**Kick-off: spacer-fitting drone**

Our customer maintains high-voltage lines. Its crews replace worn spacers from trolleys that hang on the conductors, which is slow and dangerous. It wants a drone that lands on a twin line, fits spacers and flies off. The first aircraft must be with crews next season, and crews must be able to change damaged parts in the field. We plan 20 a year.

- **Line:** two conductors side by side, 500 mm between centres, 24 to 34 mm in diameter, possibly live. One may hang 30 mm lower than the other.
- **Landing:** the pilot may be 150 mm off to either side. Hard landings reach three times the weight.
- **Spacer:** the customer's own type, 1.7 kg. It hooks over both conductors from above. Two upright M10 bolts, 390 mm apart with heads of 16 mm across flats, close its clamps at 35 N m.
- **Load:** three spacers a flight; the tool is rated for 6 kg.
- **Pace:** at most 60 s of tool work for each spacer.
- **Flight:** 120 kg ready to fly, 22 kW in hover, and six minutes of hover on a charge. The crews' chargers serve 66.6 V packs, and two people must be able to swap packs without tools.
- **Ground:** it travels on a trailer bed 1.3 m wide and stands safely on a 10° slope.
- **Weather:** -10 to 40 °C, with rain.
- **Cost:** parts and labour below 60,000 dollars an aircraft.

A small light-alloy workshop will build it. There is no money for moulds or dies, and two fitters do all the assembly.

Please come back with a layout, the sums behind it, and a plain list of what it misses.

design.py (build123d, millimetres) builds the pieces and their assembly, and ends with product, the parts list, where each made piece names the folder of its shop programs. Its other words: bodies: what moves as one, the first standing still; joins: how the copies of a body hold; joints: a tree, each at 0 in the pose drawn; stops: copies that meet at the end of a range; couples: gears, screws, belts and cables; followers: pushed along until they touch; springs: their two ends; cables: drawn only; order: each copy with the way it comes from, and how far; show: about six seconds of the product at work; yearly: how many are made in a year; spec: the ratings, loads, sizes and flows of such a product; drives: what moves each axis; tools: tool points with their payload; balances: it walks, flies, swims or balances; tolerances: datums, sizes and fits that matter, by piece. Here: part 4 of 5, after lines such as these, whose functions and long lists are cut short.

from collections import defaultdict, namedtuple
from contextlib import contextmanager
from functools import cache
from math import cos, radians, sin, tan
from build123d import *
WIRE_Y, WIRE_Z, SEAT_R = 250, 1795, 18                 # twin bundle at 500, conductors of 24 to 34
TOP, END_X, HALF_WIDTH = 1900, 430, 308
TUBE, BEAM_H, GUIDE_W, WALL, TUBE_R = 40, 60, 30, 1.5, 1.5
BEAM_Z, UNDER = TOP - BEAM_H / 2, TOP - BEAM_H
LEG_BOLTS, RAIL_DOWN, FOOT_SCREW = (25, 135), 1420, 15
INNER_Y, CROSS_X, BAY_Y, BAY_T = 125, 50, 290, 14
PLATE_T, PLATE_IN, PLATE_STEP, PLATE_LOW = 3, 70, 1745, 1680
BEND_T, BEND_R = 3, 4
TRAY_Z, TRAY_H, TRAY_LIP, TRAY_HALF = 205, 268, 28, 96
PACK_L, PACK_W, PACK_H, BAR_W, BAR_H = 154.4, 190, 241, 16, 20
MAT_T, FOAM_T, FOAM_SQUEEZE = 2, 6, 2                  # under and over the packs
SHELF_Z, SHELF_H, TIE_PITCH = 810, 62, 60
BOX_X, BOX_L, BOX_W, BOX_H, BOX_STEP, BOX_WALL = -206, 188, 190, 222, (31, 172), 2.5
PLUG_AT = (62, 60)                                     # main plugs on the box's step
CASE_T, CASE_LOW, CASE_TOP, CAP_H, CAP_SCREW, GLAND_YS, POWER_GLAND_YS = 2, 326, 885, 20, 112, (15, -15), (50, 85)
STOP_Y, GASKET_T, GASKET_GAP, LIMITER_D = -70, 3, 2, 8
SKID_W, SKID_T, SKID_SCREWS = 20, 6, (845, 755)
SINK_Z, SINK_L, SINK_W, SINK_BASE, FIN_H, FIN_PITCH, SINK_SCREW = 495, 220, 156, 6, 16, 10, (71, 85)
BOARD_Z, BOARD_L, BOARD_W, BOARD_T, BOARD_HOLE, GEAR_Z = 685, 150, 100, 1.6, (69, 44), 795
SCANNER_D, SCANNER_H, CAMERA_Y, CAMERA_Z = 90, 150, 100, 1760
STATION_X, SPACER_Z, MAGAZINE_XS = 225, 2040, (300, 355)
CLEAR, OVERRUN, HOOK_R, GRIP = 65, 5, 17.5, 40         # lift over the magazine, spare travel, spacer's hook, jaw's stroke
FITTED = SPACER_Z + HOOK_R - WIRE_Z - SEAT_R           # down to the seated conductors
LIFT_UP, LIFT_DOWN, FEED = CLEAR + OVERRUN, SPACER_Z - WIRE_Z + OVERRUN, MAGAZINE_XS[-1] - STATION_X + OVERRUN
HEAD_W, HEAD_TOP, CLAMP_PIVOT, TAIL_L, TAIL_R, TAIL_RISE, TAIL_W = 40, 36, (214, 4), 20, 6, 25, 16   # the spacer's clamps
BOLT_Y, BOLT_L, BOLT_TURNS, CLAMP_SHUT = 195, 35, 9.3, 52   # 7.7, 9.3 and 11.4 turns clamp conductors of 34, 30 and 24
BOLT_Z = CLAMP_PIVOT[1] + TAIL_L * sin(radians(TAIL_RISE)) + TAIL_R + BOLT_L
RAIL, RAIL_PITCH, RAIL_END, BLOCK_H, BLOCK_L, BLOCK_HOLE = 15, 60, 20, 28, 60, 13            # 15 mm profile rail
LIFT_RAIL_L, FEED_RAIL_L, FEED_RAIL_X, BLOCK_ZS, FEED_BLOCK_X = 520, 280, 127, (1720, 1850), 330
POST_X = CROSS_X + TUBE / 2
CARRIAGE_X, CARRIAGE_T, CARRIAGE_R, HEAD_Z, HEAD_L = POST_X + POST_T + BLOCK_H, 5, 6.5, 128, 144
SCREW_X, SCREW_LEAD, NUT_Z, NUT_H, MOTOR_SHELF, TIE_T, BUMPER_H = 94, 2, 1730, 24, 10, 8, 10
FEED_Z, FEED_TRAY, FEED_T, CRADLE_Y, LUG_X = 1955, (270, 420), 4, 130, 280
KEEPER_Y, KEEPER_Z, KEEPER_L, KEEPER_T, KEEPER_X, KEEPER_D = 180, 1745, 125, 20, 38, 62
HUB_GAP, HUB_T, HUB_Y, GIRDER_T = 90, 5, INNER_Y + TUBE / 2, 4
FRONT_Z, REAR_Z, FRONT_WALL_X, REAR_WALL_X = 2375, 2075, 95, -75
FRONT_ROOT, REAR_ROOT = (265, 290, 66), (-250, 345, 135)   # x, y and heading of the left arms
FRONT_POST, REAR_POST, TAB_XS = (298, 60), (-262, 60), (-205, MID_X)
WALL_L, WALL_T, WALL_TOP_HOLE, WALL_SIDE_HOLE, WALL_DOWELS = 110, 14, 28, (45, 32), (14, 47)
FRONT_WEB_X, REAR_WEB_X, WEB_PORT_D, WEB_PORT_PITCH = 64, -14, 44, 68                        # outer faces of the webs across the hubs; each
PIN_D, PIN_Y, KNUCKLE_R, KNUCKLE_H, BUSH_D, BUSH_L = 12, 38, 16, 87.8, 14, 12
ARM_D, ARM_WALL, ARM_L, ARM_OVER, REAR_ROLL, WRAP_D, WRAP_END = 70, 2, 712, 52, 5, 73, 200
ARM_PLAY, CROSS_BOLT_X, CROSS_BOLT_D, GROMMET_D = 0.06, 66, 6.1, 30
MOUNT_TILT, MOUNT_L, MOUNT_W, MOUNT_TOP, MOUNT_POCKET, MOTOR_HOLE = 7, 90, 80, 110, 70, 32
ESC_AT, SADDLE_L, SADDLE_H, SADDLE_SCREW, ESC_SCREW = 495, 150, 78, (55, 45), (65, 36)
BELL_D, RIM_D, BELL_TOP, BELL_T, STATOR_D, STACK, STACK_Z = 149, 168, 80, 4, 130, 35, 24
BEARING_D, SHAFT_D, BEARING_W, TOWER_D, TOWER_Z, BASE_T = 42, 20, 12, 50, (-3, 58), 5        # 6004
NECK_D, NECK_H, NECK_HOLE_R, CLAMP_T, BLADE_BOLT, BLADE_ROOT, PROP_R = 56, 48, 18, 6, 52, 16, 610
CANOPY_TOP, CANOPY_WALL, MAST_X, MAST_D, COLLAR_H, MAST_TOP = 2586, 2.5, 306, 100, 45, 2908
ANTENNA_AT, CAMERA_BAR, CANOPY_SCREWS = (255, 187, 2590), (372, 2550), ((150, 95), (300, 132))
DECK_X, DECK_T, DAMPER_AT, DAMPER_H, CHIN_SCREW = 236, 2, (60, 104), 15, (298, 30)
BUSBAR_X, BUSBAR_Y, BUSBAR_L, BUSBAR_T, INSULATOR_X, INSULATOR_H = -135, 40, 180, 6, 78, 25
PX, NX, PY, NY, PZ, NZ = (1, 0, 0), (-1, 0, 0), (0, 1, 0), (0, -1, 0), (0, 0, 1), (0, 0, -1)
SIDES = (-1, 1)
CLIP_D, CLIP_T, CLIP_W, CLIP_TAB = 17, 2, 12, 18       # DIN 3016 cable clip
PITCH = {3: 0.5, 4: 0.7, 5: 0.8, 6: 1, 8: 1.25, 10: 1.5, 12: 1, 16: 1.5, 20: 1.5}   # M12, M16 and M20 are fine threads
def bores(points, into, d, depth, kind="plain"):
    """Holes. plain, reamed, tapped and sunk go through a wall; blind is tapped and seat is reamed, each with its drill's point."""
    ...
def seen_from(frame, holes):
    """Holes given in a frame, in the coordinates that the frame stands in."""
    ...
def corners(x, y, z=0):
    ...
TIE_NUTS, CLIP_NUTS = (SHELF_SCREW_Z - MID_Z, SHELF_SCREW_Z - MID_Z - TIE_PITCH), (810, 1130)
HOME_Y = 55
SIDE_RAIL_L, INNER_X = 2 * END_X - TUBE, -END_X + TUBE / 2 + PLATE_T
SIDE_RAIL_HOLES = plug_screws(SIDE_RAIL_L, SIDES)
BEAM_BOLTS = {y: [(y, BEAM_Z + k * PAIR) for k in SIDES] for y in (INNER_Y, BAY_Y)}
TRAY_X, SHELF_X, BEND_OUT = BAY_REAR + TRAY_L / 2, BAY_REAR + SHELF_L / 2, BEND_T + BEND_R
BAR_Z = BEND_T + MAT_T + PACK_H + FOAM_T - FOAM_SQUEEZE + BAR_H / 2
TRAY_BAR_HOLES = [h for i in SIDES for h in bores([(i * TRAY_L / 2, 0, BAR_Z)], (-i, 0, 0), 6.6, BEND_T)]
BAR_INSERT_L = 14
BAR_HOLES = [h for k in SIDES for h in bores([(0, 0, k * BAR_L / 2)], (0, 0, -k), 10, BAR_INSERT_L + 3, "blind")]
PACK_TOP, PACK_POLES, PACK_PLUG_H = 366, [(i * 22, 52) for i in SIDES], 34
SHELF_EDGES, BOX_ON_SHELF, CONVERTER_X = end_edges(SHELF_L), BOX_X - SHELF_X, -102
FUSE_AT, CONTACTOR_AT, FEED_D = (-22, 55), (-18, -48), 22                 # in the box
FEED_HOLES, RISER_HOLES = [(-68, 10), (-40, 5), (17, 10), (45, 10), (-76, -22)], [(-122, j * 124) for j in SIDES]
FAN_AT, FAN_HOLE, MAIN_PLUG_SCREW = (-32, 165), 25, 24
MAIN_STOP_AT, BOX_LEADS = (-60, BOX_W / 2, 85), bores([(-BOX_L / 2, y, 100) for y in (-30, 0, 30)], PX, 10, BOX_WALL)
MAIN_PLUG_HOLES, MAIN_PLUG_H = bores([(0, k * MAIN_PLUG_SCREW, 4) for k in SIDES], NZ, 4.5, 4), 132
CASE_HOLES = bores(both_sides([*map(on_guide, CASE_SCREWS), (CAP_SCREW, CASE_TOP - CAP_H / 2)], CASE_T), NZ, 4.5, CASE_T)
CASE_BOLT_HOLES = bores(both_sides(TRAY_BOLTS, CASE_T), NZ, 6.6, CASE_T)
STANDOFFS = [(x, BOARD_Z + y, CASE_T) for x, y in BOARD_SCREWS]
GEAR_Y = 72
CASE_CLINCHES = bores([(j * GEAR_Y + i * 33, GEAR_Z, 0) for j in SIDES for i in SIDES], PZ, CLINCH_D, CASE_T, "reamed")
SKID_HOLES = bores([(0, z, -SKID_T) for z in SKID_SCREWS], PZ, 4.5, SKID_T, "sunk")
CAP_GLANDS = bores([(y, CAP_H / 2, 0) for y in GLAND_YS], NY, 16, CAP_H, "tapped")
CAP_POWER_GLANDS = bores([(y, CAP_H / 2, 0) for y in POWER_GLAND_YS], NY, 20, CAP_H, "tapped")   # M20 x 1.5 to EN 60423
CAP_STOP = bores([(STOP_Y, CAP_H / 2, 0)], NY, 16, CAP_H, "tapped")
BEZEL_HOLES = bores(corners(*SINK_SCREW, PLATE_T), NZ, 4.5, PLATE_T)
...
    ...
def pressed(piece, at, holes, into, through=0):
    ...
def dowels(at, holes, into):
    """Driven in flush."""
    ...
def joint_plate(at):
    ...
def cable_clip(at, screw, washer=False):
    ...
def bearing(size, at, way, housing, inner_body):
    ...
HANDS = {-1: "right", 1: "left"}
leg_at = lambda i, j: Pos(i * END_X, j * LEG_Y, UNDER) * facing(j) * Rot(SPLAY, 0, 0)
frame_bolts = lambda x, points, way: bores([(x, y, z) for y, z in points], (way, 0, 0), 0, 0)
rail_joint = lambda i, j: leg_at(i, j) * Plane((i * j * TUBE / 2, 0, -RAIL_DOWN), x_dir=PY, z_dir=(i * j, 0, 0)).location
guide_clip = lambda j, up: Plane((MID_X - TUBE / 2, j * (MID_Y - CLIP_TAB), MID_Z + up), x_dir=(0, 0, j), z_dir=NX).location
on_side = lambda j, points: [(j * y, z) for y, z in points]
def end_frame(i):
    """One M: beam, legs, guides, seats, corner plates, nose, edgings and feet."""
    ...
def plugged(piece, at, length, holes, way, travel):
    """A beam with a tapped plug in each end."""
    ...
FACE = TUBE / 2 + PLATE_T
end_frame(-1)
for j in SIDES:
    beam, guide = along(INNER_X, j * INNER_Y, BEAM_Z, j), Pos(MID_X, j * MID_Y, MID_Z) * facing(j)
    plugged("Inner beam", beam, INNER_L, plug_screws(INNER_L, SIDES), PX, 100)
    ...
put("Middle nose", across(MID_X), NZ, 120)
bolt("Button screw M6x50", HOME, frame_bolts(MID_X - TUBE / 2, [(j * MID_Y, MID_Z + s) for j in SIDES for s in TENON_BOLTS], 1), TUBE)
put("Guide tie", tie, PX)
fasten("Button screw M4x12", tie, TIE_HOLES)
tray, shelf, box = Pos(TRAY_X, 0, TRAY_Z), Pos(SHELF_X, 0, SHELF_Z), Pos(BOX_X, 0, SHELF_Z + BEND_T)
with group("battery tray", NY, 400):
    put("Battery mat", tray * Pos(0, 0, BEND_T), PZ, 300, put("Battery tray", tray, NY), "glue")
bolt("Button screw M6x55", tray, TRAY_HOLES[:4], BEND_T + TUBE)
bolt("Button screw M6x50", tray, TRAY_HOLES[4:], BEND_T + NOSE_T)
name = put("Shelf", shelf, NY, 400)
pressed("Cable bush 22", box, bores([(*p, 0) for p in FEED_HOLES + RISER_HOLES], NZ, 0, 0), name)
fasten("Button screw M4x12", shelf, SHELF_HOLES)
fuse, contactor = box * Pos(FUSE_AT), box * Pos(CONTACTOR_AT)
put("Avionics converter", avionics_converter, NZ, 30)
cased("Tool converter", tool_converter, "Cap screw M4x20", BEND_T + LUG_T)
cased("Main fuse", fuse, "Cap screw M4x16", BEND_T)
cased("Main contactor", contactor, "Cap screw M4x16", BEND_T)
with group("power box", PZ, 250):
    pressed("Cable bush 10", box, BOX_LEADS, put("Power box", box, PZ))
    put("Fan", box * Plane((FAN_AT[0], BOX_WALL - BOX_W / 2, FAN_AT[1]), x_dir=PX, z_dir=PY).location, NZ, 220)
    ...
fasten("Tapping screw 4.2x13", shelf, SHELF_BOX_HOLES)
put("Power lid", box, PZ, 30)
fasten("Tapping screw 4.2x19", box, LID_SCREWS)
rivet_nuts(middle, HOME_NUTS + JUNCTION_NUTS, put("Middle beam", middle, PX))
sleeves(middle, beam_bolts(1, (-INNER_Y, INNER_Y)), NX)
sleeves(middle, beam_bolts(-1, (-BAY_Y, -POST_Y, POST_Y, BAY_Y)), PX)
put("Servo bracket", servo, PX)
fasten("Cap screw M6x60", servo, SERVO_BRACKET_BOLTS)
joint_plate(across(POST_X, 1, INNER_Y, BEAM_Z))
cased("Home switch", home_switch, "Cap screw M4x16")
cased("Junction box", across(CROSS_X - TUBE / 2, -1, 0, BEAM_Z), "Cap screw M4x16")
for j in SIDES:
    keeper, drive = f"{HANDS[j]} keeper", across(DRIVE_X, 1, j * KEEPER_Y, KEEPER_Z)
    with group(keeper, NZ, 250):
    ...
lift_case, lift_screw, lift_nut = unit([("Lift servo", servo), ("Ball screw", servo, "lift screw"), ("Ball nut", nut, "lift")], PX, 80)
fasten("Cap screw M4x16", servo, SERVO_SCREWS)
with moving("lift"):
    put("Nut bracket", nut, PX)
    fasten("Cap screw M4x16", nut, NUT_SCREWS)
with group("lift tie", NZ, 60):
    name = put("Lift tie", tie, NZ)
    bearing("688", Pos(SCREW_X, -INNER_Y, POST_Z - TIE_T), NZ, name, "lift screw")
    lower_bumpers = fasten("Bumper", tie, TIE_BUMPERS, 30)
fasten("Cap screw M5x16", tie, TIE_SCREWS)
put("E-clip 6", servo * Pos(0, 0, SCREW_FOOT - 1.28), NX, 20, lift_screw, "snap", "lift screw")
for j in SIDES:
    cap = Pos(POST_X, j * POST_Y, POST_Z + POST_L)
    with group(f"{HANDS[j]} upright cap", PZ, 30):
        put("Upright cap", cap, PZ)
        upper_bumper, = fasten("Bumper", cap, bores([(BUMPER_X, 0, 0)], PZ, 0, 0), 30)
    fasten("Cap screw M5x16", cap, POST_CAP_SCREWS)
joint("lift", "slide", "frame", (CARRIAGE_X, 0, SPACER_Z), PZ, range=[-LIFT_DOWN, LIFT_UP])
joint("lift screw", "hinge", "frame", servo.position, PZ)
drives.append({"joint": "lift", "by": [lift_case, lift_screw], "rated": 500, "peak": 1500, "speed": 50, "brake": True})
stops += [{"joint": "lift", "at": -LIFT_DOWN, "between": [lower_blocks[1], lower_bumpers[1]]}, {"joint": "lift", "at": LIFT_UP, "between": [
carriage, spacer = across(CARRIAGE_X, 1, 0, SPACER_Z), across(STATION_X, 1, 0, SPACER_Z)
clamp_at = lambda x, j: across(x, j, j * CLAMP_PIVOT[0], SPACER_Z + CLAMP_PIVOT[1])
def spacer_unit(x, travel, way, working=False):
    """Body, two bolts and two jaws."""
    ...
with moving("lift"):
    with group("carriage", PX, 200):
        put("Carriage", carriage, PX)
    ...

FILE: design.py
joint("gripper", "slide", "lift", point(carriage, 0, GRIPPER_LOW, MOVING_FACE), NX, range=[0, GRIP])
RELEASED = {"gripper": GRIP, "spacer": -CLEAR - FITTED}
joint("spacer", "slide", "lift", spacer.position, PZ, range=[RELEASED["spacer"], 0], after={"gripper": GRIP}, comes_out=True, holds_by=[jaw_pad, working])
for j in SIDES:
    joint(f"{HANDS[j]} bolt", "screw", "spacer", (STATION_X, j * BOLT_Y, SPACER_Z), NZ, pitch=PITCH[10], range=[0, 360 * (BOLT_Z - HEAD_TOP) / PITCH[10]])
    joint(f"{HANDS[j]} clamp", "hinge", "spacer", clamp_at(STATION_X, j).position, (j, 0, 0), range=[0, CLAMP_SHUT])
drives.append({"joint": "gripper", "by": [gripper, slide], "rated": 200, "peak": 300, "speed": 20, "brake": True})
stops += [{"joint": "gripper", "at": at, "between": [slide, gripper]} for at in (0, GRIP)]

# side rails, bay sides and the front M with the control case
feed = across(DRIVE_X, 1, BAY_Y, FEED_Z)
for j in SIDES:
    put("Bay side", along(POST_X, j * BAY_Y, BEAM_Z), (0, j, 0))
    rail = Pos(FEED_RAIL_X, j * BAY_Y, TOP)
    put("Feed rail", rail, PZ)
    fasten("Cap screw M4x20", rail, rail_screws(FEED_RAIL_L))
    put("Feed block", Pos(FEED_BLOCK_X, j * BAY_Y, TOP), PX, 180, body="feed")
    if j > 0:
        with group("feed drive", PY, 100):
            feed_case, feed_rod = unit([("Feed actuator", feed), ("Feed rod", feed, "feed")], NX, 80)
            put("Feed plate", feed, PX, 280)
            fasten("Cap screw M4x12", feed, FEED_PLATE_SCREWS)
        fasten("Cap screw M6x60", HOME, frame_bolts(DRIVE_X, BEAM_BOLTS[BAY_Y], 1))
    else:
        joint_plate(across(CROSS_X - TUBE / 2, -1, -BAY_Y, BEAM_Z))
    rail = Plane(point(leg_at(-1, j), j * TUBE / 2, 0, -RAIL_DOWN), x_dir=axis(leg_at(-1, j), PY), z_dir=PX).location
    plugged("Side rail", rail, SIDE_RAIL_L, SIDE_RAIL_HOLES, PX, 100)
    joint_plate(rail_joint(-1, j))
back, lid = across(END_X - TUBE / 2 - CASE_T), across(END_X + TUBE / 2 + GASKET_GAP)
board, cap = back * Pos(0, BOARD_Z, 8), across(END_X, 1, 0, CASE_TOP - CAP_H / 2)
tool_contactor, terminals = (back * Pos(j * GEAR_Y, GEAR_Z, CASE_T) for j in SIDES)
computer = lid * Pos(0, SINK_Z, -SINK_BASE) * Rot(0, 180, 0)
with group("front frame", PX, 200):
    end_frame(1)
    cased("Junction box", across(END_X - TUBE / 2, -1, 0, BEAM_Z), "Cap screw M4x16")
    with group("case back", NX, 80):
        name = put("Case back", back, NX)
        for x, y, _ in STANDOFFS:
            put("Standoff M3x8", back * Pos(x, y), NX, 20, name, "press")
        pressed("Clinch nut M4", back, CASE_CLINCHES, name)
        put("Tool board", board, PX)
        fasten("Button screw M3x6", board, BOARD_HOLES)
        cased("Tool contactor", tool_contactor)
        cased("Terminal block", terminals)
        put("Case skid", back, NX)
        bolt("Sunk screw M4x16", back, SKID_HOLES, SKID_T + CASE_T, 4)
    bolt("Button screw M6x50", across(END_X - TUBE / 2, -1), CASE_BOLT_HOLES, TUBE + CASE_T)
    put("Case cap", cap, PX)
    fasten("Power gland", cap, CAP_POWER_GLANDS, 30)
    fasten("Gland", cap, CAP_GLANDS, 30)
    fasten("Stop button", cap, CAP_STOP, 40)
    with group("case front", PX, 80):
        gasket = put("Case gasket", lid * Pos(0, 0, -GASKET_T), NX, 30, put("Case front", lid, PX), "glue")
        pressed("Gasket limiter", lid, CASE_HOLES, gasket, CASE_T)
        put("Heat sink", lid * Pos(0, SINK_Z, 0) * Rot(90, 0, 0), NX)
        bezel = lid * Pos(0, SINK_Z, CASE_T)
        put("Bezel", bezel, PX)
        fasten("Button screw M4x10", bezel, BEZEL_HOLES)
        cased("Vision computer", computer)
    for face in (lid, across(END_X - TUBE / 2, -1)):
        fasten("Button screw M4x12", face, CASE_HOLES)
for j in SIDES:
    fasten("Cap screw M6x60", HOME, frame_bolts(END_X + FACE, on_side(j, BEAM_BOLTS[BAY_Y]), -1))
    joint_plate(rail_joint(1, j))
    camera = across(END_X + FACE, 1, j * CAMERA_Y, CAMERA_Z - CAMERA_LUG) * facing(j)
    put("Seat camera", camera, PX)
    fasten("Cap screw M4x16", camera, SEAT_CAMERA_SCREWS[j])
    fasten("Lock nut M4", camera, SEAT_CAMERA_SCREWS[j], 20, 5 + PLATE_T)
    order[-1] = {"put": order[-1]["put"], "path": [[-15, 0, 0], [0, 0, -120]]}   # up between the corner plates
scanner = across(END_X + TUBE / 2, 1, 0, BEAM_Z)
put("Scanner", scanner, PX)
fasten("Cap screw M4x16", scanner, SCANNER_SCREWS, 120)

# magazine
magazine, lug = Pos(0, 0, TOP + BLOCK_H), Pos(LUG_X, BAY_Y, FEED_TOP)
with moving("feed"):
    with group("magazine", path=[[0, 0, 10], [300, 0, 0]]):
        put("Magazine tray", magazine, PZ)
        cradles = [put("Cradle", Pos(CRADLE_X, j * CRADLE_Y, FEED_TOP) * facing(j), PZ) for j in SIDES]
        for j, cradle in zip(SIDES, cradles):
            pressed("Insert M8x12", Pos(CRADLE_X, j * CRADLE_Y, FEED_TOP), PLUNGER_HOLES, cradle)
        fasten("Tapping screw 4.2x13", magazine, CRADLE_SCREWS)
        put("Feed lug", lug, PZ)
        fasten("Button screw M5x12", magazine, LUG_SCREWS)
    fasten("Cap screw M4x8", magazine, FEED_TRAY_SCREWS)
    fasten("Cap screw M6x30", lug, LUG_ROD_HOLE)
    for x in MAGAZINE_XS:
        name, *_ = spacer_unit(x, 200, PZ)
        joins += [[name, cradle, "rests"] for cradle in cradles]
    for j in SIDES:
        fasten("Ball plunger", Pos(CRADLE_X, j * CRADLE_Y, FEED_TOP), PLUNGER_HOLES, 20)
joint("feed", "slide", "frame", (FEED_BLOCK_X, BAY_Y, TOP), NX, range=[0, FEED], after={**RELEASED, "lift": CLEAR})
drives.append({"joint": "feed", "by": [feed_case, feed_rod], "rated": 200, "peak": 300, "speed": 25, "brake": True})
stops += [{"joint": "feed", "at": at, "between": [feed_rod, feed_case]} for at in (0, FEED)]

# hubs
def busbars():
    put("Busbar box", bus_box, PZ)
    for j in SIDES:
        bar = busbar_at(j)
        for i in SIDES:
            put("Insulator", bar * Pos(i * INSULATOR_X, 0, -INSULATOR_H), PZ)
        fasten("Button screw M6x16", bar, bores([(i * INSULATOR_X, 0, -INSULATOR_H - BUS_WALL - HUB_T) for i in SIDES], PZ, 0, 0))
        with group(f"{HANDS[j]} busbar", PZ, 110):
            put("Busbar", bar, PZ)
            for x in BUSBAR_STUDS:
                put("Cable lug", branch_lug_at(j, x), PZ, 20)
            bolt("Button screw M6x20", bar, BRANCH_BOLTS, BUSBAR_T + BRANCH_LUG.t)
            put("Main lug", main_lug_at(j), NZ, 20)
            bolt("Cap screw M10x25", bar * Pos(0, 0, -MAIN_LUG.t), MAIN_BOLT, BUSBAR_T + MAIN_LUG.t, 10)
        fasten("Button screw M6x16", bar, BUSBAR_SCREWS)
    put("Busbar lid", bus_box * Pos(0, 0, BUS_BOX[2]), PZ, 30)
    fasten("Tapping screw 4.2x13", bus_box * Pos(0, 0, BUS_BOX[2]), BUS_LID_SCREWS)


def close_hub(front, plate, seats, k):
    """Dowels, then screws, through the bottom (-1) or the top plate."""
    outside = lambda holes: [h._replace(at=(*h.at[:2], HUB_T * (k > 0)), into=(0, 0, -k)) for h in holes]
    for block, holes in seats:
        dowels(plate, outside([h for h in holes if h.into[2] * k < 0]), block)
    fasten("Button screw M6x20", plate, outside(hub_screws(front)))
    fasten("Button screw M6x16", plate, outside(web_bolts(front)))


def shear_web(name, at, bushed=False):
    with group(f"{name} web", PZ, 80):
        web = put("Shear web", at, PZ)
        pressed("Clinch nut M6", at, WEB_HOLES, web, BEND_T)
        if bushed:
            pressed("Cable bush 44", at, bores(WEB_PORTS, PZ, 0, 0), web)


# Plates, walls, root blocks and girders are a matched set. Before anodising they are screwed up in a fixture, with gauge pins in the pivot and lock holes,
# and each dowel hole is drilled and reamed through both its pieces: first each hub, then the girders on both hubs.
# On the frame, the girders' tab bolts are tightened once the dowels are in.
REAMED_TOGETHER = [["Girder", "Hub wall"]] + [[f"{word} {level} plate", block] for word, root in (("Front", "Root block"), ("Rear", "Rear root block"))
                                              for level in ("top", "bottom") for block in ("Hub wall", root)]
root_blocks, hub_walls, hub_clips = {}, {}, {}
bus_box = Pos(BUSBAR_X, 0, REAR_Z - HUB_GAP / 2)
busbar_at = lambda j: bus_box * Pos(0, j * BUSBAR_Y, BUS_WALL + INSULATOR_H)
branch_lug_at = lambda j, x: busbar_at(j) * Pos(x, 0, BUSBAR_T) * facing(-j)
main_lug_at = lambda j: busbar_at(j) * facing(j) * Rot(0, 180, 0)
for front, word, root, z, wall, post in ((False, "Rear", REAR_ROOT, REAR_Z, REAR_WALL_X, REAR_POST), (True, "Front", FRONT_ROOT, FRONT_Z, FRONT_WALL_X, FRONT_POST)):
    with group(f"{word} hub", PZ if front else NX, 350):
        bottom, top = Pos(0, 0, z - HUB_H / 2), Pos(0, 0, z + HUB_GAP / 2)
        put(f"{word} bottom plate", bottom, NZ)
        seats = []
        for j in SIDES:
            hinge, side = root_frame(root, j, z), pivot_side(front, j)
            anchor, hub_clips[front, j] = hinge * Pos(0, -side * PIN_Y, -HUB_H / 2) * Rot(180, 0, 0), (bottom if front else top) * hub_clip(front, j)
            put("Anchor nut", anchor, NZ)
            fasten("Button screw M4x6", anchor, ANCHOR_SCREWS)
            if front:
                cable_clip(hub_clips[front, j], "Button screw M4x8")
            else:
                shear_web(HANDS[j], web_frame(j, z))
            put("Hub post", Pos(post[0], j * post[1], z), PZ)
            side_wall, block = Pos(wall, j * (HUB_Y - WALL_T / 2), z), hinge * Rot(90 - 90 * side, 0, 0) * Pos(ROOT_X, 0, 0)
            hub_walls[front, j], root_blocks[front, j] = put("Hub wall", side_wall, PZ), put("Root block" if front else "Rear root block", block, PZ)
            seats += [(hub_walls[front, j], seen_from(side_wall, WALL_END_DOWELS)), (root_blocks[front, j], seen_from(block, ROOT_BLOCK_DOWELS))]
        shear_web(word, cross_web_frame(front, z), bushed=front)
        close_hub(front, bottom, seats, -1)
        if not front:
            busbars()
        with group(f"{word} top", PZ, 80):
            put(f"{word} top plate", top, PZ)
            for j in SIDES * (not front):
                cable_clip(top * riser_clip(j), "Button screw M4x8", washer=True)
                cable_clip(hub_clips[front, j], "Button screw M4x8")
        close_hub(front, top, seats, 1)
        if front:
            put("Chin", HOME, NZ, 30)
            fasten("Cap screw M4x10", HOME, CHIN_SCREWS, 130)
for j in SIDES:
    through_girder = lambda points: bores([(x, j * (HUB_Y + GIRDER_T), z) for x, z in points], (0, -j, 0), 0, 0)
    for front, points in ((True, GIRDER_DOWELS[:2]), (False, GIRDER_DOWELS[2:])):
        dowels(HOME, through_girder(points), hub_walls[front, j])
    fasten("Button screw M6x16", HOME, through_girder(GIRDER_HUB_BOLTS))
with group("spine", axis(SPINE_FRAME, NZ), 60):
    pressed("Clinch nut M4", SPINE_FRAME, SPINE_HOLES, put("Spine cover", SPINE_FRAME, PZ), SPINE_T)
fasten("Button screw M4x10", SPINE_FRAME, [h._replace(at=tuple(Vector(h.at) - Vector(h.into) * GIRDER_T)) for h in SPINE_HOLES])

# arms and rotors: where, which side, the blades' heading, and which way they turn
# The rear motors are canted so that their thrust yaws the craft the same way as their drag does: 26 N more and less on each rotor give 10 N m.
ARMS = {"front right": (True, -1, 160, -1), "rear right": (False, -1, 110, 1), "rear left": (False, 1, 42, -1), "front left": (True, 1, 176, 1)}
arm_frames, parked, LOCK_OUT = {}, {}, 360 * 78
for where, (front, j, heading, spin) in ARMS.items():
    root, (arm, rotor, lock) = FRONT_ROOT if front else REAR_ROOT, (f"{where} {what}" for what in ("arm", "rotor", "lock"))
    hinge, side = root_frame(root, j, FRONT_Z if front else REAR_Z), pivot_side(front, j)
    socket = hinge * Rot(180 * front, 0, 0)
    tube = socket * TUBE_FRAME * Rot(180 * front, 0, 0)
    mount = tube * Pos(ARM_L, 0, 0) * (Rot(0, 0, 180) if front else Rot(-j * REAR_ROLL, 0, 0)) * Rot(0, MOUNT_TILT, 0)
    motor, saddle = mount * Pos(0, 0, MOUNT_TOP), tube * Pos(ESC_AT, 0, 0)
    turn = (heading - j * root[2] + 90) % 180 - 90
    hub = motor * Rot(0, 0, turn)
    out, up = axis(tube, PX), axis(motor)
    arm_frames[where], parked[where] = (hinge, tube, motor * Rot(0, 0, 180 * front)), -turn * spin
    with group(arm, axis(hinge, PX), 150), moving(arm):
        knuckle = put("Arm socket", socket, out)
        for y in SIDES:
            for k in SIDES:
                put("Bush", hinge * Pos(0, y * PIN_Y, k * KNUCKLE_H / 2) * Rot(90 - 90 * k, 0, 0), (0, 0, k), 30, knuckle, "press")
        carbon = put("Arm tube" if front else f"Rear {HANDS[j]} tube", tube, out, 120, knuckle, "clamp")
        put("Arm grommet", saddle, axis(tube), 20, carbon, "press")
        bolt("Cap screw M6x90", tube, COLLAR_BOLT, COLLAR_BOLT[0].depth)
        fasten("Cap screw M5x20", socket, COLLAR_SCREWS)
        put("Saddle", saddle, axis(tube), 60, carbon, "clamp")
        put("Saddle strap", saddle, axis(tube, NZ), 60, carbon, "clamp")
        fasten("Tapping screw 4.2x19", saddle, STRAP_SCREWS)
        put("Speed controller", saddle * Pos(0, 0, SADDLE_H), axis(tube))
        fasten("Tapping screw 4.2x13", saddle * Pos(0, 0, SADDLE_H), ESC_SCREWS)
        with group(f"{where} motor", out, 120):   # built, balanced and changed as one unit with its mount; a sleeve on the tower guides the bell over the stator
            joins.append([put("Motor mount", mount, up), carbon, "clamp"])
            with group(f"{where} spindle", up, 60):
                base = put("Motor base", motor, up)
                rings = [bearing("6004", motor * Pos(0, 0, TOWER_Z[0]), axis(motor, NZ), base, rotor)]
                put("Bearing spacer", motor * Pos(0, 0, TOWER_Z[0] + BEARING_W), up, body=rotor)
                rings += [bearing("6004", motor * Pos(0, 0, TOWER_Z[1] - BEARING_W), up, base, rotor)]
                shaft = put("Rotor shaft", hub, up, 100, body=rotor)
                joins += [[ring, shaft, "press"] for ring in rings]
                under = hub * Pos(0, 0, TOWER_Z[0]) * Rot(180, 0, 0)
                put("Thrust washer", under, axis(under), 40, body=rotor)
                put("Lock nut M16x1.5", under * Pos(0, 0, THRUST_WASHER[2]), axis(under), 40, body=rotor)
            fasten("Cap screw M6x16", motor, BASE_SCREWS)
            pressed("Cable bush 16", arm_frames[where][2], LEAD_HOLES, base)
            stator = put("Stator", motor, up)
            fasten("Cap screw M5x45", motor, STATOR_SCREWS)
            with moving(rotor):
                with group(f"{where} bell", up, 100):
                    bell = put("Motor bell", hub, up)
                    magnets = put("Magnet ring", hub, axis(motor, NZ), 60, bell, "glue")
                clamp = hub * Pos(0, 0, BELL_TOP + NECK_H)
                put("Rotor neck", hub * Pos(0, 0, BELL_TOP), up)
                put("Blade clamp", clamp, up)
                put("Clamp spacer", clamp * Pos(0, 0, CLAMP_T), up)
                for k in SIDES:
                    blade = clamp * facing(k) * Pos(BLADE_BOLT, 0, HUB_STACK / 2)
                    put("Blade washer", blade * Pos(0, 0, -BLADE_GAP / 2), up)
                    put("CCW blade" if spin > 0 else "CW blade", blade, up)
                    put("Blade washer", blade * Pos(0, 0, BLADE_ROOT / 2), up)
                upper = clamp * Pos(0, 0, CLAMP_T + BLADE_GAP)
                put("Blade clamp", upper, up)
                fasten("Cap screw M6x90", upper, CLAMP_SCREWS)
                fasten("Blade screw", upper, BLADE_BOLTS, 60)
                fasten("Lock nut M8", upper, BLADE_BOLTS, 25, HUB_STACK)
        bolt("Cap screw M6x90", mount, MOUNT_BOLT, MOUNT_BOLT[0].depth)
        fasten("Cap screw M5x20", mount, MOUNT_SCREWS)
        put("Arm cap", tube * Pos(ARM_L + ARM_OVER, 0, 0) * Rot(0, 90, 0), out, 30, carbon, "glue")
    pivot = hinge * Pos(0, side * PIN_Y, HUB_H / 2)
    put("Pivot screw", pivot, PZ, 130)
    put("Lock nut M10", pivot * Pos(0, 0, -HUB_H) * Rot(180, 0, 0), NZ, 25)
    pin = put("Lock pin", hinge * Pos(0, -side * PIN_Y, HUB_H / 2), PZ, 110, body=lock)
    joint(lock, "screw", "frame", point(hinge, 0, -side * PIN_Y, 0), PZ, pitch=PITCH[LOCK_TIP], range=[0, LOCK_OUT], comes_out=True)
    joint(arm, "hinge", "frame", pivot.position, (0, 0, side), range=[0, FOLD[front]], holds_by=[pin, knuckle])
    joint(rotor, "hinge", arm, motor.position, [spin * v for v in up])
    drives.append({"joint": rotor, "by": [stator, magnets], "rated": 21, "peak": 32, "speed": 3350 * 6})
    stops += [{"joint": arm, "at": at, "between": [knuckle, root_blocks[front, j]]} for at in (0, FOLD[front])]

# The front arms fold back with their blades across, then the rear arms forward with their blades along; 1020 wide, inside the feet.
# Each lock pin then goes into its parking hole, behind the knuckle.
by_name, folded = {j["name"]: j for j in joints}, {f"{where} rotor": parked[where] + 90 for where in ARMS}
for where in ("front right", "front left", "rear right", "rear left"):
    front = ARMS[where][0]
    folded |= {f"{where} lock": LOCK_OUT} | {f"{other} rotor": parked[other] for other in ARMS if not front}
    by_name[f"{where} arm"]["after"] = dict(folded)
    folded |= {f"{where} arm": FOLD[front], f"{where} rotor": parked[where]}

# avionics, canopy and mast
deck = Pos(DECK_X, 0, DECK_FLOOR + DAMPER_H)
fasten("Damper", Pos(DECK_X, 0, DECK_FLOOR), bores(corners(*DAMPER_AT), NZ, 0, 0), 30)

with group("deck", PZ, 60):
    pressed("Clinch nut M4", deck, DECK_CLINCHES, put("Deck", deck, PZ))
fasten("Button screw M4x8", deck, DECK_SCREWS)
avionics = {name: deck * Pos(x, y, DECK_T) * Rot(0, 0, turn) for name, (x, y, turn) in AVIONICS.items()}
for name, at in avionics.items():
    cased(name, at)
collar = Pos(MAST_X, 0, CANOPY_TOP)
with group("canopy", PZ, 250):
    put("Right canopy", HOME, NY, 60, put("Left canopy", HOME, PY), "glue")
    with group("mast", PZ, 40):
        put("Mast collar", collar, PZ)
        put("Radar", collar * Pos(0, 0, COLLAR_H + SPIGOT_H), PZ)
        fasten("Cap screw M4x12", collar, RADAR_SCREWS, 80)
        put("Radome", collar * Pos(0, 0, COLLAR_H), PZ, 280)
        fasten("Tapping screw 4.2x13", collar * Pos(0, 0, COLLAR_H), MAST_SIDE_SCREWS)
    now["steps"].append({"put": [copy_of("Tapping screw 4.2x19", Plane(h.at, z_dir=NZ).location) for h in MAST_SCREWS], "path": [[0, 0, -80], [-60, 0, 0], [0, 0, -260]]})
    for j in SIDES:
        antenna = Pos(ANTENNA_AT[0], j * ANTENNA_AT[1], ANTENNA_AT[2])
        put("Antenna", antenna, PZ, 30)
        put("Thin nut M16", antenna * Pos(0, 0, -4) * Rot(180, 0, 0), NZ, 120)
    put("Stereo camera", Pos(CAMERA_BAR[0], 0, CAMERA_BAR[1]), PX)
    now["steps"].append({"put": [copy_of("Cap screw M4x30", Plane(h.at, z_dir=NX).location) for h in CAMERA_BAR_SCREWS], "path": [[-95, 0, 0], [0, 0, -330]]})
fasten("Cap screw M4x10", HOME, CANOPY_FEET, 170)

# the packs lift over the tray's lip and leave sideways
pack_at = lambda i: tray * Pos(i * (PACK_L + 0.6) / 2, 0, BEND_T + MAT_T)
for i in SIDES:
    order.append({"put": [name := copy_of("Battery pack", pack_at(i))], "path": [[0, 0, 30], [0, -280, 0]]})
    put("Pack plug", pack_at(i) * Pos(0, PACK_POLES[0][1], PACK_TOP), PZ, 30, name, "press")   # pushed in and latched; the latch is left out
with group("battery bar", path=[[0, 0, 230], [0, 300, 0]]):
    bar = along(TRAY_X, 0, TRAY_Z + BAR_Z)
    put("Foam strip", bar * Pos(0, -(BAR_H + FOAM_T) / 2), NZ, 20, put("Battery bar", bar, PZ), "glue")
    fasten("Bar insert", bar, BAR_HOLES, 30)
fasten("Star knob", tray, TRAY_BAR_HOLES, 60)


# ---------------------------------------------------------------- cables; outside the frame's bundles
# 66.6 V, 330 A in hover, 820 A for seconds: two 18S packs, each with its own fuse > keyed plug and 35 mm2 each > main fuse > 70 mm2 > main contactor
#   > plugs > 70 mm2 > M10 lugs on the busbars > 16 mm2 pair to each speed controller (250 A) > three 16 mm2 phases to its stator
# 66.6 V, thin branches, fused where they start: main fuse's outlet > two 5 A fuses > both halves of the avionics converter;
#   main contactor's outlet > 30 A fuse > tool converter
# 24 V, 50 A: tool converter > 6 mm2 pair > terminal block > tool contactor > terminal block > 6 mm2 pair, in one sheath with the CAN and sensor cores
#   > junction box on the middle beam > each drive's own CAN driver and encoder:
#   two keepers 2 A each with, in turn, lift and its brake 6 A, feed 1.5 A, gripper 1.5 A, or two nut runners 18 A each at their peak; the fan takes 0.1 A from the converter
# 24 V, 0.5 A: the terminal block's live pair > tool board, with its own fuse; its coil output runs through the stop button on the control case
#   to the tool contactor, so this stop cuts all tool drives, brakes the lift and frees the keepers;
#   the seat switches and the home switch reach its inputs and take its 24 V through the junction boxes and the terminal block
# 12 V, twice 8 A: avionics converter > flight controller, by its own lead and through the CAN hub > radio, receiver, radar and stereo camera;
#   avionics converter > front junction box > vision computer, scanner and seat cameras; avionics converter > the main contactor's coil driver
# The main contactor latches, so that no fault of a thin lead drops it in flight. Its own driver pulses the coils: the flight controller signals its set input;
#   the stop button on the power box holds 12 V on its reset input, which overrides the other, and so cuts rotors and tool alike
# CAN: flight controller > CAN hub > an isolated port for each speed controller, and one for the tool: junction box > drives and terminal block > tool board
# Bonding: conductor > four brushes > corner plates > frame; all rails float, and the frame is bonded to none of them
# Thin cables have two or more cores. Between the clips they are tied to tubes and bay sides; the ties and the small plugs are left out
cables = []
RED, WHITE, SHEATH = "red rubber", "white plastic", "black rubber"


def cable(d, finish, start, *points, end):
    """Through points (x, y, z) or (body, (x, y, z)); start and end are the ways in which it leaves and arrives."""
    route = [(p[0], Vector(p[1])) if isinstance(p, tuple) and len(p) == 2 else ("frame", Vector(p)) for p in points]
    legs = [b[1] - a[1] for a, b in zip(route, route[1:])]
    ways = [Vector(start), *[a.normalized() * b.length + b.normalized() * a.length for a, b in zip(legs, legs[1:])], Vector(end)]
    cables.append({"d": d, "finish": finish, "through": [[body, [round(v, 1) for v in p], [round(v, 3) for v in way.normalized()]] for (body, p), way in zip(route, ways)]})


def stud_of(name, at, i, rise=STUD_H):
    return point(at, i * UNITS[name][0] / 4, 0, UNITS[name][2] + rise)


in_box = lambda *p: point(box, *p)
PLUG_LOW = BOX_STEP[1] - 25
for k, (i, pole) in enumerate(((-1, 0), (1, 0), (-1, 1), (1, 1))):
    x, y, z = point(pack_at(i), *PACK_POLES[pole], PACK_TOP + PACK_PLUG_H)
    hole = FEED_HOLES[k]
    lead = [(x, y, z), ((x + in_box(*hole)[0]) / 2, (30, 45, 25, 30)[k], 700), in_box(*hole, -25), in_box(*hole, 5)]
    if pole:
        cable(12, SHEATH, PZ, *lead, in_box(PLUG_AT[0] + 6 * i, PLUG_AT[1], PLUG_LOW), end=PZ)
    else:
        cable(12, RED, PZ, *lead, in_box(FUSE_AT[0] - 22.5 + 3 * i, FUSE_AT[1] - 6, 50), end=(0, 1, 0))
cable(16, RED, PZ, stud_of("Main fuse", fuse, 1), in_box(-17, 3, 122), stud_of("Main contactor", contactor, -1), end=NZ)
cable(16, RED, (1, 0, 0.4), stud_of("Main contactor", contactor, 1), in_box(PLUG_AT[0], -PLUG_AT[1], PLUG_LOW), end=PZ)
for j in SIDES:
    x, y, z = in_box(PLUG_AT[0], j * PLUG_AT[1], BOX_STEP[1] + MAIN_PLUG_H)
    cable(16, SHEATH, PZ, (x, y, z), *[point(guide_clip(j, up), j * s * CLIP_W, 0, CLIP_Z) for up in CLIP_NUTS for s in SIDES], (-118, j * 69, 1880),
          point(main_lug_at(j), 0, MAIN_LUG.reach, MAIN_LUG.high + 30), point(main_lug_at(j), 0, MAIN_LUG.reach, MAIN_LUG.high), end=PZ)

# arms: supply pair and CAN through a clip, root block, socket and tube; three phases to the motor
# A fold draws 110: a loop in the hub pays out 60, and two loose turns in the tube 80.
LOOPS = {True: [(250, 98, -22), (283, 140, -12), (250, 185, -4), (250, 226, 0)], False: [(-256, 180, 20), (-226, 226, 8), (-198, 262, 0), (-216, 294, 0)]}
can_hub = lambda *p: point(avionics["CAN hub"], *p)
through_web = lambda y, z: [(FRONT_WEB_X + x, y, FRONT_Z + z) for x in (-10, 10)]
for where, (front, j, *_) in ARMS.items():
    arm, (hinge, tube, motor) = f"{where} arm", arm_frames[where]
    for k, d, finish in ((-1, 8, RED), (1, 8, SHEATH), (0, 4, WHITE)):
        y, way = 8 * k, -pivot_side(front, j)
        clip = [point(hub_clips[front, j], (j if front else -j) * s * CLIP_W, 4.1 * k * (j if front else -1), CLIP_Z + 5 * (not k)) for s in SIDES]
        loop = [(x, j * across_line, hinge.position.Z + z + (4.5 * k if k else 12)) for x, across_line, z in LOOPS[front]]
        turns = [point(tube * Rot(90 * n + 40 * k, 0, 0), 120 + 39 * n, 20 * way, 0) for n in range(8)]
        past_bolt = [point(hinge, -30, 10 * way, 9 * k), (arm, point(tube, 20, 13 * way, 9 * k)), (arm, point(tube, CROSS_BOLT_X, 16 * way, 9 * k))]
        inside = [*clip, *loop, *past_bolt, *[(arm, p) for p in turns], (arm, point(tube, ESC_AT - 55, y, -12)),
                  *[(arm, point(tube, ESC_AT - 7 * (not k), 0.7 * y, z)) for z in (18, ARM_D / 2 + 5, SADDLE_H)]]
        if k:
            lug = [point(branch_lug_at(k, BUSBAR_STUDS[2 * front + (j > 0)]), 0, BRANCH_LUG.reach, BRANCH_LUG.high + rise) for rise in (0, 12)]
            lane = j * 50 + 8 * k
            held = [point(Pos(0, 0, REAR_Z + HUB_GAP / 2) * riser_clip(j), j * s * CLIP_W, 4.1 * j * k, CLIP_Z) for s in SIDES]
            arch = (Vector(lug[1]) + Vector((held if front else clip)[0])) / 2 + (Vector(-12, 0, 11) if front else Vector(0, 0, 26 if j != k else 16))
            lead = [*held, (12, lane, 2175), (12, lane, 2315), *through_web(j * WEB_PORT_PITCH + 5 * k, -8), (125, j * 85 + 5 * k, FRONT_Z - 25)] if front else []
            cable(d, finish, PZ, *lug, arch, *lead, *inside, end=axis(tube))
        else:
            lead = [can_hub(-36, 4 * j + 4 * front + 14, 8), (172, -50, 2452), (120, 20 * j - 10 * front, 2428)]
            lead += [(112, j * 45, 2392), (135, j * 86, 2360)] if front else [*through_web(j * 14, 7)[::-1], (22, j * 22, 2320), (22, j * 22, 2175), (-40, j * 10, 2145),
                     (-140, j * 10, 2145), (-212, j * 60, 2112)]
            cable(d, finish, NX, *lead, *inside, end=axis(tube))
    for x, y, _ in (h.at for h in LEAD_HOLES):
        cable(8, SHEATH, axis(tube, PX), *[(arm, p) for p in (point(tube, ESC_AT + ESC_L / 2, y / 2, SADDLE_H + 12), point(motor, x - 22, y, -26), point(motor, x, y, 0),
              point(motor, x, y, STACK_Z - 4.5))], end=axis(motor))

# low-voltage supplies, up the rear of the frame and round the fitting bay to the control case
CONVERTER_FACE, GLAND_TOP = SHELF_X + CONVERTER_X + 42, CASE_TOP + 25
on_fuses = lambda y, z=0: point(branch_fuses, y, z, UNITS["Branch fuses"][2])
cable(6, RED, PZ, stud_of("Main contactor", contactor, 1), in_box(-20, -40, 150), on_fuses(-22, 10), end=NX)
cable(6, RED, PZ, stud_of("Main fuse", fuse, 1), in_box(-18, 45, 145), on_fuses(20, 10), end=NX)
cable(6, RED, PX, on_fuses(-22, -10), in_box(-42, -26, 128), in_box(-72, -30, 100), (CONVERTER_FACE, -30, SHELF_Z + BEND_T + 100), end=NX)
cable(6, SHEATH, NZ, in_box(PLUG_AT[0], PLUG_AT[1] - 7, PLUG_LOW), in_box(10, 35, 108), in_box(-70, 30, 100), (CONVERTER_FACE, 30, SHELF_Z + BEND_T + 100), end=NX)
cable(3, SHEATH, PY, in_box(FAN_AT[0], 15 + BOX_WALL - BOX_W / 2, FAN_AT[1]), in_box(-45, -15, 135), in_box(-75, 0, 101), (CONVERTER_FACE, 0, SHELF_Z + BEND_T + 100), end=NX)
thin_way = lambda x, y: [in_box(FEED_HOLES[4][0] + x, FEED_HOLES[4][1] + y, z) for z in (12, -15)]
AVIONICS_FACE = SHELF_X + CONVERTER_X + UNITS["Avionics converter"][1] / 2
for k in SIDES:
    cable(4, RED, PX, on_fuses(8 + 8 * k, -10), in_box(-48, 2 + 5 * k, 120), in_box(-72, -18 + 3 * k, 55), *thin_way(-4, 3 * k), (AVIONICS_FACE, -22 + 6 * k, 770), end=NX)
cable(4, SHEATH, NZ, in_box(PLUG_AT[0] - 7, PLUG_AT[1], PLUG_LOW), in_box(10, 20, 85), in_box(-58, -12, 55), *thin_way(1, 5), (AVIONICS_FACE, -4, 762), end=NX)
cable(3, SHEATH, PX, (AVIONICS_FACE, -38, 755), *thin_way(2, -5)[::-1], in_box(-78, 15, 65), in_box(MAIN_STOP_AT[0] - 3, BOX_W / 2 - 28, MAIN_STOP_AT[2]), end=PY)
cable(3, SHEATH, NY, in_box(MAIN_STOP_AT[0] + 3, BOX_W / 2 - 28, MAIN_STOP_AT[2]), in_box(-62, 5, 78), in_box(-70, -28, 55), in_box(CONTACTOR_AT[0] - 33, -38, 40), end=PX)
cable(3, RED, PX, (AVIONICS_FACE, -44, 745), *thin_way(6, -5)[::-1], in_box(-70, -38, 32), in_box(CONTACTOR_AT[0] - 33, CONTACTOR_AT[1], 40), end=PX)


def round_the_bay(j, z):
    """Over an inner beam, under the bay side, and in again above the conductor."""
    return [(-15, j * 95, z + 88), (-15, j * 175, z + 88), (-8, j * 272, z + 14), (45, j * 296, z), (200, j * 296, z), (330, j * 296, z), (385, j * 245, z + 8), (388, j * 130, z)]


def to_gland(y):
    return [(396, y, 1740), (418, y, 1300), (END_X, y, GLAND_TOP + 60), (END_X, y, GLAND_TOP), (END_X, y, CASE_TOP - 8), (END_X, y, CASE_TOP - CAP_H - 2)]


in_case = lambda *p: point(back, *p)
through_shelf = lambda j, x=0: [in_box(RISER_HOLES[j > 0][0] + x, RISER_HOLES[j > 0][1], z) for z in (-20, 20)]
cable(13, SHEATH, PZ, (-370, -70, SHELF_Z + BEND_T + 135), (-385, -85, 1250), (-385, -62, 1700), (-330, -55, 1830), (-150, -20, 1900), *round_the_bay(-1, 1828),
      (380, 10, 1760), (390, POWER_GLAND_YS[0] - 3, 1660), (402, POWER_GLAND_YS[0], 1540), *to_gland(POWER_GLAND_YS[0])[1:], in_case(GEAR_Y - 18, GEAR_Z + 30, 15), end=NZ)
cable(6, SHEATH, NY, (-335, -100, 760), *through_shelf(-1), (-350, -118, 960), (-375, -95, 1250), (-372, -72, 1700), (-320, -68, 1825), (-150, -40, 1905),
      *round_the_bay(-1, 1818)[:-1], (372, -110, 1830), (398, -25, BEAM_Z - 25), end=PZ)
RISER = [(-345, 112, 965), (-365, -20, 1150), (-375, -45, 1400), (-360, -45, 1720), (-290, -20, 1860), (-60, 0, 1960), (5, 0, 2040), (10, 0, 2310), (FRONT_WEB_X, -5, FRONT_Z - 2)]
cable(6, SHEATH, PY, (-335, 100, 760), *through_shelf(1), *RISER, (115, -45, 2430), can_hub(-36, -12, 8), end=PX)
cable(4, RED, PY, (-342, 100, 760), *through_shelf(1, -6), *[(x - 7, y + 7, z) for x, y, z in RISER], (112, 0, 2432), point(avionics["Flight controller"], 0, 25, 12), end=PX)
cable(3, WHITE, NX, in_box(CONTACTOR_AT[0] - 33, -28, 40), *thin_way(6, 0), (-290, 20, 755), (-305, 100, 758), *through_shelf(1, 6), *[(x + 6, y - 6, z) for x, y, z in RISER],
      (112, -12, 2434), point(avionics["Flight controller"], -12, 25, 12), end=PX)
cable(13, SHEATH, NX, (CROSS_X - TUBE / 2 - 24, 25, BEAM_Z), (-40, 55, 1895), (-40, 110, 1916), *round_the_bay(1, 1828)[1:-1], (388, 160, 1822),
      (394, POWER_GLAND_YS[1] + 10, 1740), (402, POWER_GLAND_YS[1], 1600), *to_gland(POWER_GLAND_YS[1])[1:], in_case(POWER_GLAND_YS[1], GEAR_Z + 30, 15), end=NZ)
cable(8, SHEATH, NZ, (398, 25, BEAM_Z - 25), *to_gland(GLAND_YS[0]), in_case(17, GEAR_Z + 33, 20), in_case(22, GEAR_Z - 10, 30), in_case(28, GEAR_Z - 60, 31), in_case(36, 640, 30),
      point(computer, -40, 80, 10), end=NZ)
cable(6, WHITE, NZ, (404, -33, BEAM_Z - 25), *to_gland(GLAND_YS[1]), in_case(10, GEAR_Z + 22, 12), in_case(GEAR_Y - 25, GEAR_Z + 8, 10), end=PY)
cable(4, WHITE, NX, can_hub(-36, -20, 8), (150, -62, 2455), (110, -25, 2430), (FRONT_WEB_X, 8, FRONT_Z - 2), (24, 10, 2320), (24, 10, 2000), (18, 10, BEAM_Z + 25), end=NZ)

# inside the control case
cable(6, RED, PZ, in_case(-GEAR_Y - 12, GEAR_Z + 7, 32), in_case(-40, 845, 34), in_case(15, 830, 30), in_case(GEAR_Y - 25, GEAR_Z + 17, 18), end=PY)
cable(6, RED, PY, in_case(-GEAR_Y + 19, GEAR_Z, 32), in_case(0, GEAR_Z - 3, 24), in_case(GEAR_Y - 25, GEAR_Z - 8, 14), end=PY)
for name, start in (("supply", (GEAR_Y + 4, GEAR_Z - 30, 12)), ("bus", (GEAR_Y - 10, GEAR_Z - 30, 12)), ("sensors", (GEAR_Y - 21, GEAR_Z - 30, 12)), ("coil", (-GEAR_Y, GEAR_Z - 23, 12))):
    x, y = BOARD_SOCKETS[name]
    cable(4, WHITE if name == "bus" else SHEATH, NZ, in_case(*start), point(board, x, y + 13, 18), point(board, x, y, BOARD_T), end=NX)
x, y = BOARD_SOCKETS["stop"]
cable(4, SHEATH, NZ, in_case(STOP_Y, CASE_TOP - 28, 22), in_case(-32, GEAR_Z + 20, 14), in_case(x, GEAR_Z - 25, 26), point(board, x, y + 13, 18), point(board, x, y, BOARD_T), end=NX)
x, y = BOARD_SOCKETS["computer"]
cable(4, WHITE, PX, point(board, x, y, BOARD_T), point(board, x, y - 16, 18), point(computer, 0, 80, 10), end=NZ)

# from the junction boxes to drives and sensors
JUNCTION_X, JUNCTION_LOW, JUNCTION_TOP = CROSS_X - TUBE / 2 - 12, BEAM_Z - 25, BEAM_Z + 25
for j in SIDES:
    tail = DRIVE_X - KEEPER_MOTOR_L - 95
    cable(6, SHEATH, NZ, (JUNCTION_X, j * 15, JUNCTION_LOW), (-60, j * 25, 1740), (-260, j * 60, 1560), (-380, j * 130, 1620), (-385, j * 170, 1715),
          (tail, j * KEEPER_Y, KEEPER_Z), end=PX)
    cable(4, SHEATH, NX, (JUNCTION_X - 12, j * 8, BEAM_Z), (-150, j * 30, 1935), (-330, j * 120, 1950), (-415, j * 225, 1950),
          (-END_X, j * WIRE_Y, WIRE_Z + SEAT_R + 1 + SWITCH_L), end=NZ)
    cable(4, WHITE, PZ, (398, j * 28, JUNCTION_TOP), (412, j * 60, 1914), (432, j * 140, 1915), (436, j * 215, 1945), (END_X, j * WIRE_Y, WIRE_Z + SEAT_R + 1 + SWITCH_L), end=NZ)
    cable(4, SHEATH, NZ, (398, j * 8, JUNCTION_LOW), (410, j * 35, 1700), (450, j * 80, 1640), (479, j * CAMERA_Y, CAMERA_Z - 78), end=PZ)
    cable(7, WHITE, PZ, (JUNCTION_X, j * 30, JUNCTION_TOP), (55, j * 75, 2050), (66, j * 70, 2210), (135, j * 45, 2272), ("lift", (STATION_X - 22, j * 20, SPACER_Z + HEAD_Z + 72)),
          ("lift", (STATION_X, j * 15, SPACER_Z + HEAD_Z + 46)), end=NZ)
cable(5, SHEATH, NZ, (398, -15, JUNCTION_LOW), (415, -15, 1810), (456, 0, 1800), end=PX)
cable(5, WHITE, PZ, (JUNCTION_X, -8, JUNCTION_TOP), (45, -20, 2030), (70, -68, 2110), ("lift", (112, -88, SPACER_Z + 22)), ("lift", (152, -70, SPACER_Z)),
      ("lift", (170, -32, SPACER_Z)), end=PY)
cable(6, SHEATH, PZ, (JUNCTION_X, -20, JUNCTION_TOP), (38, -85, 2070), (68, -116, 2135), (SCREW_X, -INNER_Y, TOP + MOTOR_SHELF + SERVO_H), end=NZ)
cable(3, SHEATH, PZ, (JUNCTION_X + 6, -36, JUNCTION_TOP), (50, -48, 1925), (90, -HOME_Y, BEAM_Z + 10), end=NZ)
cable(6, SHEATH, PZ, (JUNCTION_X, 20, JUNCTION_TOP), (5, 90, 1950), (-12, 200, 1960), (-30, BAY_Y - 22, FEED_Z), end=PY)

# under the canopy
top_of = lambda name, x, y: point(avionics[name], x, y, UNITS[name][2])
for a, b in ((("CAN hub", -20, 0), ("Flight controller", -20, 0)), (("CAN hub", 25, 0), ("Satellite receiver", -15, 0)), (("Flight controller", 20, 0), ("Radio", -28, 0))):
    p, q = Vector(top_of(*a)), Vector(top_of(*b))
    cable(4, WHITE, PZ, p, (p + q) / 2 + Vector(0, 0, 28), q, end=NZ)
for j in SIDES:
    cable(3, SHEATH, PZ, top_of("Satellite receiver", j * 8, 0), (268, j * 80, 2492), (258, j * 160, 2478), (ANTENNA_AT[0], j * ANTENNA_AT[1], 2510),
          (ANTENNA_AT[0], j * ANTENNA_AT[1], ANTENNA_AT[2] - 16), end=PZ)
cable(4, SHEATH, PZ, top_of("CAN hub", 5, 0), (285, -25, 2520), (MAST_X, -3, 2565), (MAST_X, 0, CANOPY_TOP + COLLAR_H + SPIGOT_H), end=PZ)
cable(4, SHEATH, PZ, top_of("Radio", 28, 0), (295, 40, 2530), (340, 18, CAMERA_BAR[1]), (CAMERA_BAR[0], 18, CAMERA_BAR[1]), end=PX)


# ---------------------------------------------------------------- pieces

AL, AL75, AL52 = "aluminium 6061-T6", "aluminium 7075-T6", "aluminium 5052-H32"
SILVER, BLACK, GREY, DARK = "#eceeec anodised aluminium", "#26282b anodised aluminium", "#a9bcc8 paint", "#45484f plastic"
MADE = {
    (AL, SILVER): ["Right leg", "Left leg", "Guide", "Middle guide", "End beam", "Middle beam", "Inner beam", "Side rail", "Joint plate", "Guide tie", "Upright", "Bay side",
                   "Upright cap", "Servo bracket", "Nut bracket", "Fixed jaw", "Moving jaw", "Magazine tray", "Feed lug", "Feed plate", "Keeper plate", "Keeper arm", "Motor bell"],
    (AL, "aluminium"): ["Beam plug", "Guide plug", "Crush sleeve", "Bearing spacer"],
    (AL, BLACK): ["Lift tie", "Battery bar", "Hub wall", "Hub post", "Motor mount", "Motor base", "Rotor neck", "Clamp spacer", "Deck"],
    (AL75, BLACK): ["Front top plate", "Front bottom plate", "Rear top plate", "Rear bottom plate", "Girder", "Root block", "Rear root block", "Arm socket", "Blade clamp"],
    (AL75, SILVER): ["Corner plate"], (AL52, BLACK): ["Spine cover", "Shear web"], (AL52, SILVER): ["Shelf", "Carriage"],
    (AL52, "#26282b paint"): ["Battery tray"], (AL52, "#8fa3b5 paint"): ["Case front", "Case back"], (AL52, GREY): ["Bezel"],
    ("aluminium 6063-T6", BLACK): ["Heat sink"], ("alloy steel 42CrMo4", "blackened steel"): ["Rotor shaft"], ("stainless steel 303", "stainless steel"): ["Lock pin"],
    ("stainless steel 304", "stainless steel"): ["Socket spring"],
    ("copper", "#c8641e paint"): ["Busbar"], ("HDPE", "black plastic"): ["Wire seat", "Leg edging", "Guide edging", "Nose", "Middle nose"],
    ("acetal (POM)", "black plastic"): ["Case cap"], ("foam", "black rubber"): ["Case gasket"], ("rubber NBR", "black rubber"): ["Jaw pad", "Keeper pad", "Battery mat"], ("FR4", "green"): ["Tool board"],
    ("PA12", "black plastic"): ["Saddle", "Saddle strap", "Case skid", "Busbar box", "Busbar lid"], ("PA12", DARK): ["Chin", "Power box", "Power lid", "Arm cap", "Mast collar"], ("PA12", "white plastic"): ["Cradle"],
    ("PA12", GREY): ["Left canopy", "Right canopy", "Radome"]}


def threads(holes):
    return [{"male": False, "d": h.d, "pitch": PITCH[h.d], "from": list(h.at), "to": list(Vector(h.at) + Vector(h.into) * h.depth)} for h in holes]


def stud(d, start, end):
    return [{"male": True, "d": d, "pitch": PITCH[d], "from": [0, 0, start], "to": [0, 0, end]}]


def bought(name, material, finish, grams, **more):
    return {"bought": name, "material": material, "finish": finish, "grams": grams, **more}


LIFT_RAIL, FEED_RAIL = "linear guide 15 mm, rail 520 with two sealed blocks", "linear guide 15 mm, rail 280 with one sealed block"
LIFT_DRIVE = "ball screw 12 x 2 in a fixed bearing block (two 7000 angular contact bearings, 2.7 kN), with coupling, 100 W 24 V CAN servo motor, encoder and power-off brake"
KEEPER_DRIVE = "back-drivable servo gear motor 24 V 30 W, planetary 400:1, 15 N m, with CAN driver and encoder"
RUNNER = "right-angle servo motor for nut running, 24 V 250 W, 60:1, 60 N m, with CAN driver, encoder, torque sensor and long square spindle"
GRIPPER, FEEDER = "self-locking servo gripper actuator 24 V 20 W, 40 mm, 200 N, CAN", "self-locking linear actuator 24 V 20 W, 135 mm, 200 N, CAN"
MOTOR = "frameless outrunner motor 130 x 35, 66 V 11 kW, 62 rpm/V"
MOTOR_BEARING, FOOT_BEARING = "sealed ball bearing 6004-2RS C3, 20 x 42 x 12", "sealed ball bearing 688-2RS, 8 x 16 x 5"
SPACER = "twin-bundle conductor spacer 500 mm with two hinged clamp jaws and M10 bolts"
BOUGHT = {
    "Foot": bought("rubber tube foot 40 x 40", "rubber", "black rubber", 70),
    "Battery pack": bought("lithium polymer battery 18S 66.6 V 30 Ah in its case, with protection board, 400 A fuse and thermistor", "aluminium", "#d5d9dc plastic", 14000),
    "Pack plug": bought("keyed two-pole anti-spark battery plug, pins of 12 and 10, 300 A, 600 A for 60 s", "PA6", "black plastic", 130), "Foam strip": bought("self-adhesive foam strip 12 x 6", "foam", "black rubber", 3),
    "Edging screw": bought("low-head shoulder screw 6 x 4, M4", "stainless steel", "stainless steel", 3, threads=stud(4, 0, -10)),
    "Bonding brush": bought("earthing brush with stainless bristles in a bare holder", "aluminium", "aluminium", 14),
    "Power gland": bought("cable gland M20 x 1.5 for cables of 10 to 14", "PA6", "black plastic", 12, threads=stud(20, 0, -9)),
    "Cable clip": bought("rubber-lined cable clip 16, DIN 3016", "steel", "black rubber", 8),
    "Rivet nut M4": bought("flush blind rivet nut M4", "aluminium", "aluminium", 0.5, threads=threads(bores([(0, 0, -RIVET_THREAD[0])], NZ, 4, RIVET_THREAD[1] - RIVET_THREAD[0]))),
    "Anchor nut": bought("self-locking two-lug anchor nut M10", "steel", "zinc steel", 20,
                         threads=threads(bores([(0, 0, ANCHOR_THREAD[0])], PZ, LOCK_TIP, ANCHOR_THREAD[1] - ANCHOR_THREAD[0]))),
    "Ball plunger": bought("spring ball plunger M8 x 16, 18 to 31 N", "steel", "blackened steel", 4, threads=stud(8, 0, -PLUNGER_L)),
    "Spring pin": bought("spring pin ISO 8752 3 x 24", "steel", "blackened steel", 1),
    "Fan": bought("fan 60 x 15, 24 V 2 W", "PBT", "#6f7fa0 plastic", 35),
    "Plus plug": bought("anti-spark single-pole connector 500 A, 1000 A for 60 s, yellow", "PA6", "#f0a818 plastic", 200),
    "Minus plug": bought("anti-spark single-pole connector 500 A, 1000 A for 60 s, orange", "PA6", "#e8702a plastic", 200),
    "Tool converter": bought("DC converter 72 V to 24 V 1200 W, isolated and fused", "aluminium", "#e4e4e4 paint", 1200),
    "Avionics converter": bought("dual DC converter 72 V to 12 V 2 x 100 W, with separate inputs, isolated and fused", "aluminium", "#303236 paint", 450),
    "Main fuse": bought("slow fuse 500 A 80 V, 1000 A for 20 s, in holder", "PBT", "black plastic", 120),

    "Branch fuses": bought("fuse block 80 V with one 30 A and two 5 A fuses", "PBT", "black plastic", 60),
    "Main contactor": bought("latching contactor 500 A, 1000 A for 60 s, with precharge and built-in coil driver 12 V, timed pulses of 3 A, set and reset inputs of 10 mA", "PBT", "black plastic", 380),
    "Tool contactor": bought("power relay 70 A, coil 24 V", "PBT", "black plastic", 60),
    "Terminal block": bought("terminal block 24 V 50 A with sensor and CAN taps", "PA6", "grey plastic", 50),
    "Vision computer": bought("vision computer module 12 V 25 W", "aluminium", "black plastic", 280),
    "Junction box": bought("junction box 24 V 50 A with keyed, separately fused sockets for drives, and sockets for sensors and CAN", "PA6", "black plastic", 70),
    "Home switch": bought("inductive proximity sensor 24 V, factor 1, 5 mm range on aluminium", "PBT", "black plastic", 30),
    "Flight controller": bought("flight controller 12 V 5 W with inertial sensors", "aluminium", "#5a5e66 paint", 90),
    "Radio": bought("radio and video link 12 V 12 W with fan and two screw-on 2.4 GHz stick aerials", "aluminium", "black plastic", 140),
    "CAN hub": bought("CAN and power hub 12 V with isolated, surge-protected ports", "ABS", "black plastic", 50), "Satellite receiver": bought("dual-antenna RTK receiver 12 V 2 W", "aluminium", "black plastic", 45),
    "Stop button": bought("emergency stop button 16 mm, 24 V 3 A", "PA6", "red plastic", 25, threads=stud(16, 0, -16)),
    "Scanner": bought("laser scanner 12 V 8 W", "aluminium", "#8792b4 plastic", 420), "Seat camera": bought("wide-angle camera 12 V 2 W", "ABS", "black plastic", 110),
    "Seat switch": bought("inductive proximity sensor M12 x 1, 24 V, flush, factor 1, 4 mm range on aluminium", "brass", "steel", 35, threads=stud(12, 0, SWITCH_L)),
    "Radar": bought("millimetre-wave radar 12 V 12 W", "aluminium", "black plastic", 300, threads=threads(RADAR_THREADS)),
    "Antenna": bought("helical GNSS antenna, M16 stud", "ABS", "#c3ced2 plastic", 35, threads=stud(16, 0, -16)),
    "Stereo camera": bought("stereo camera 12 V 4 W", "aluminium", "#55525a paint", 150, threads=threads(CAMERA_BAR_THREADS)),
    "Damper": bought("vibration damper 15 x 15, M4", "rubber", "black rubber", 6, threads=stud(4, 0, -6) + threads(bores([(0, 0, DAMPER_H)], NZ, 4, 8))),
    "Bumper": bought("rubber bumper 10 x 10, M4", "rubber", "black rubber", 3, threads=stud(4, 0, -6)),
    "Insulator": bought("busbar insulator M6 x 25", "PBT", "red plastic", 16, threads=threads(INSULATOR_THREADS)),
    "Cable lug": bought("angled tube lug 16 mm2, M6", "copper", "copper", 9), "Main lug": bought("angled tube lug 70 mm2, M10", "copper", "copper", 45),
    "Star knob": bought("star knob DIN 6336 32, M6 x 16", "PA6", "black plastic", 14, threads=stud(6, 0, -16)),
    "Bar insert": bought("steel thread insert M6 in M10 x 14", "steel", "zinc steel", 5, threads=stud(10, 0, -BAR_INSERT_L) + threads(bores([(0, 0, 0)], NZ, 6, BAR_INSERT_L))),
    "Lift rail": bought(LIFT_RAIL, "steel", "steel", 740), "Lift block": bought(LIFT_RAIL, "steel", "steel", 170, threads=threads(BLOCK_THREADS)),
    "Feed rail": bought(FEED_RAIL, "steel", "steel", 400), "Feed block": bought(FEED_RAIL, "steel", "steel", 170, threads=threads(BLOCK_THREADS)),
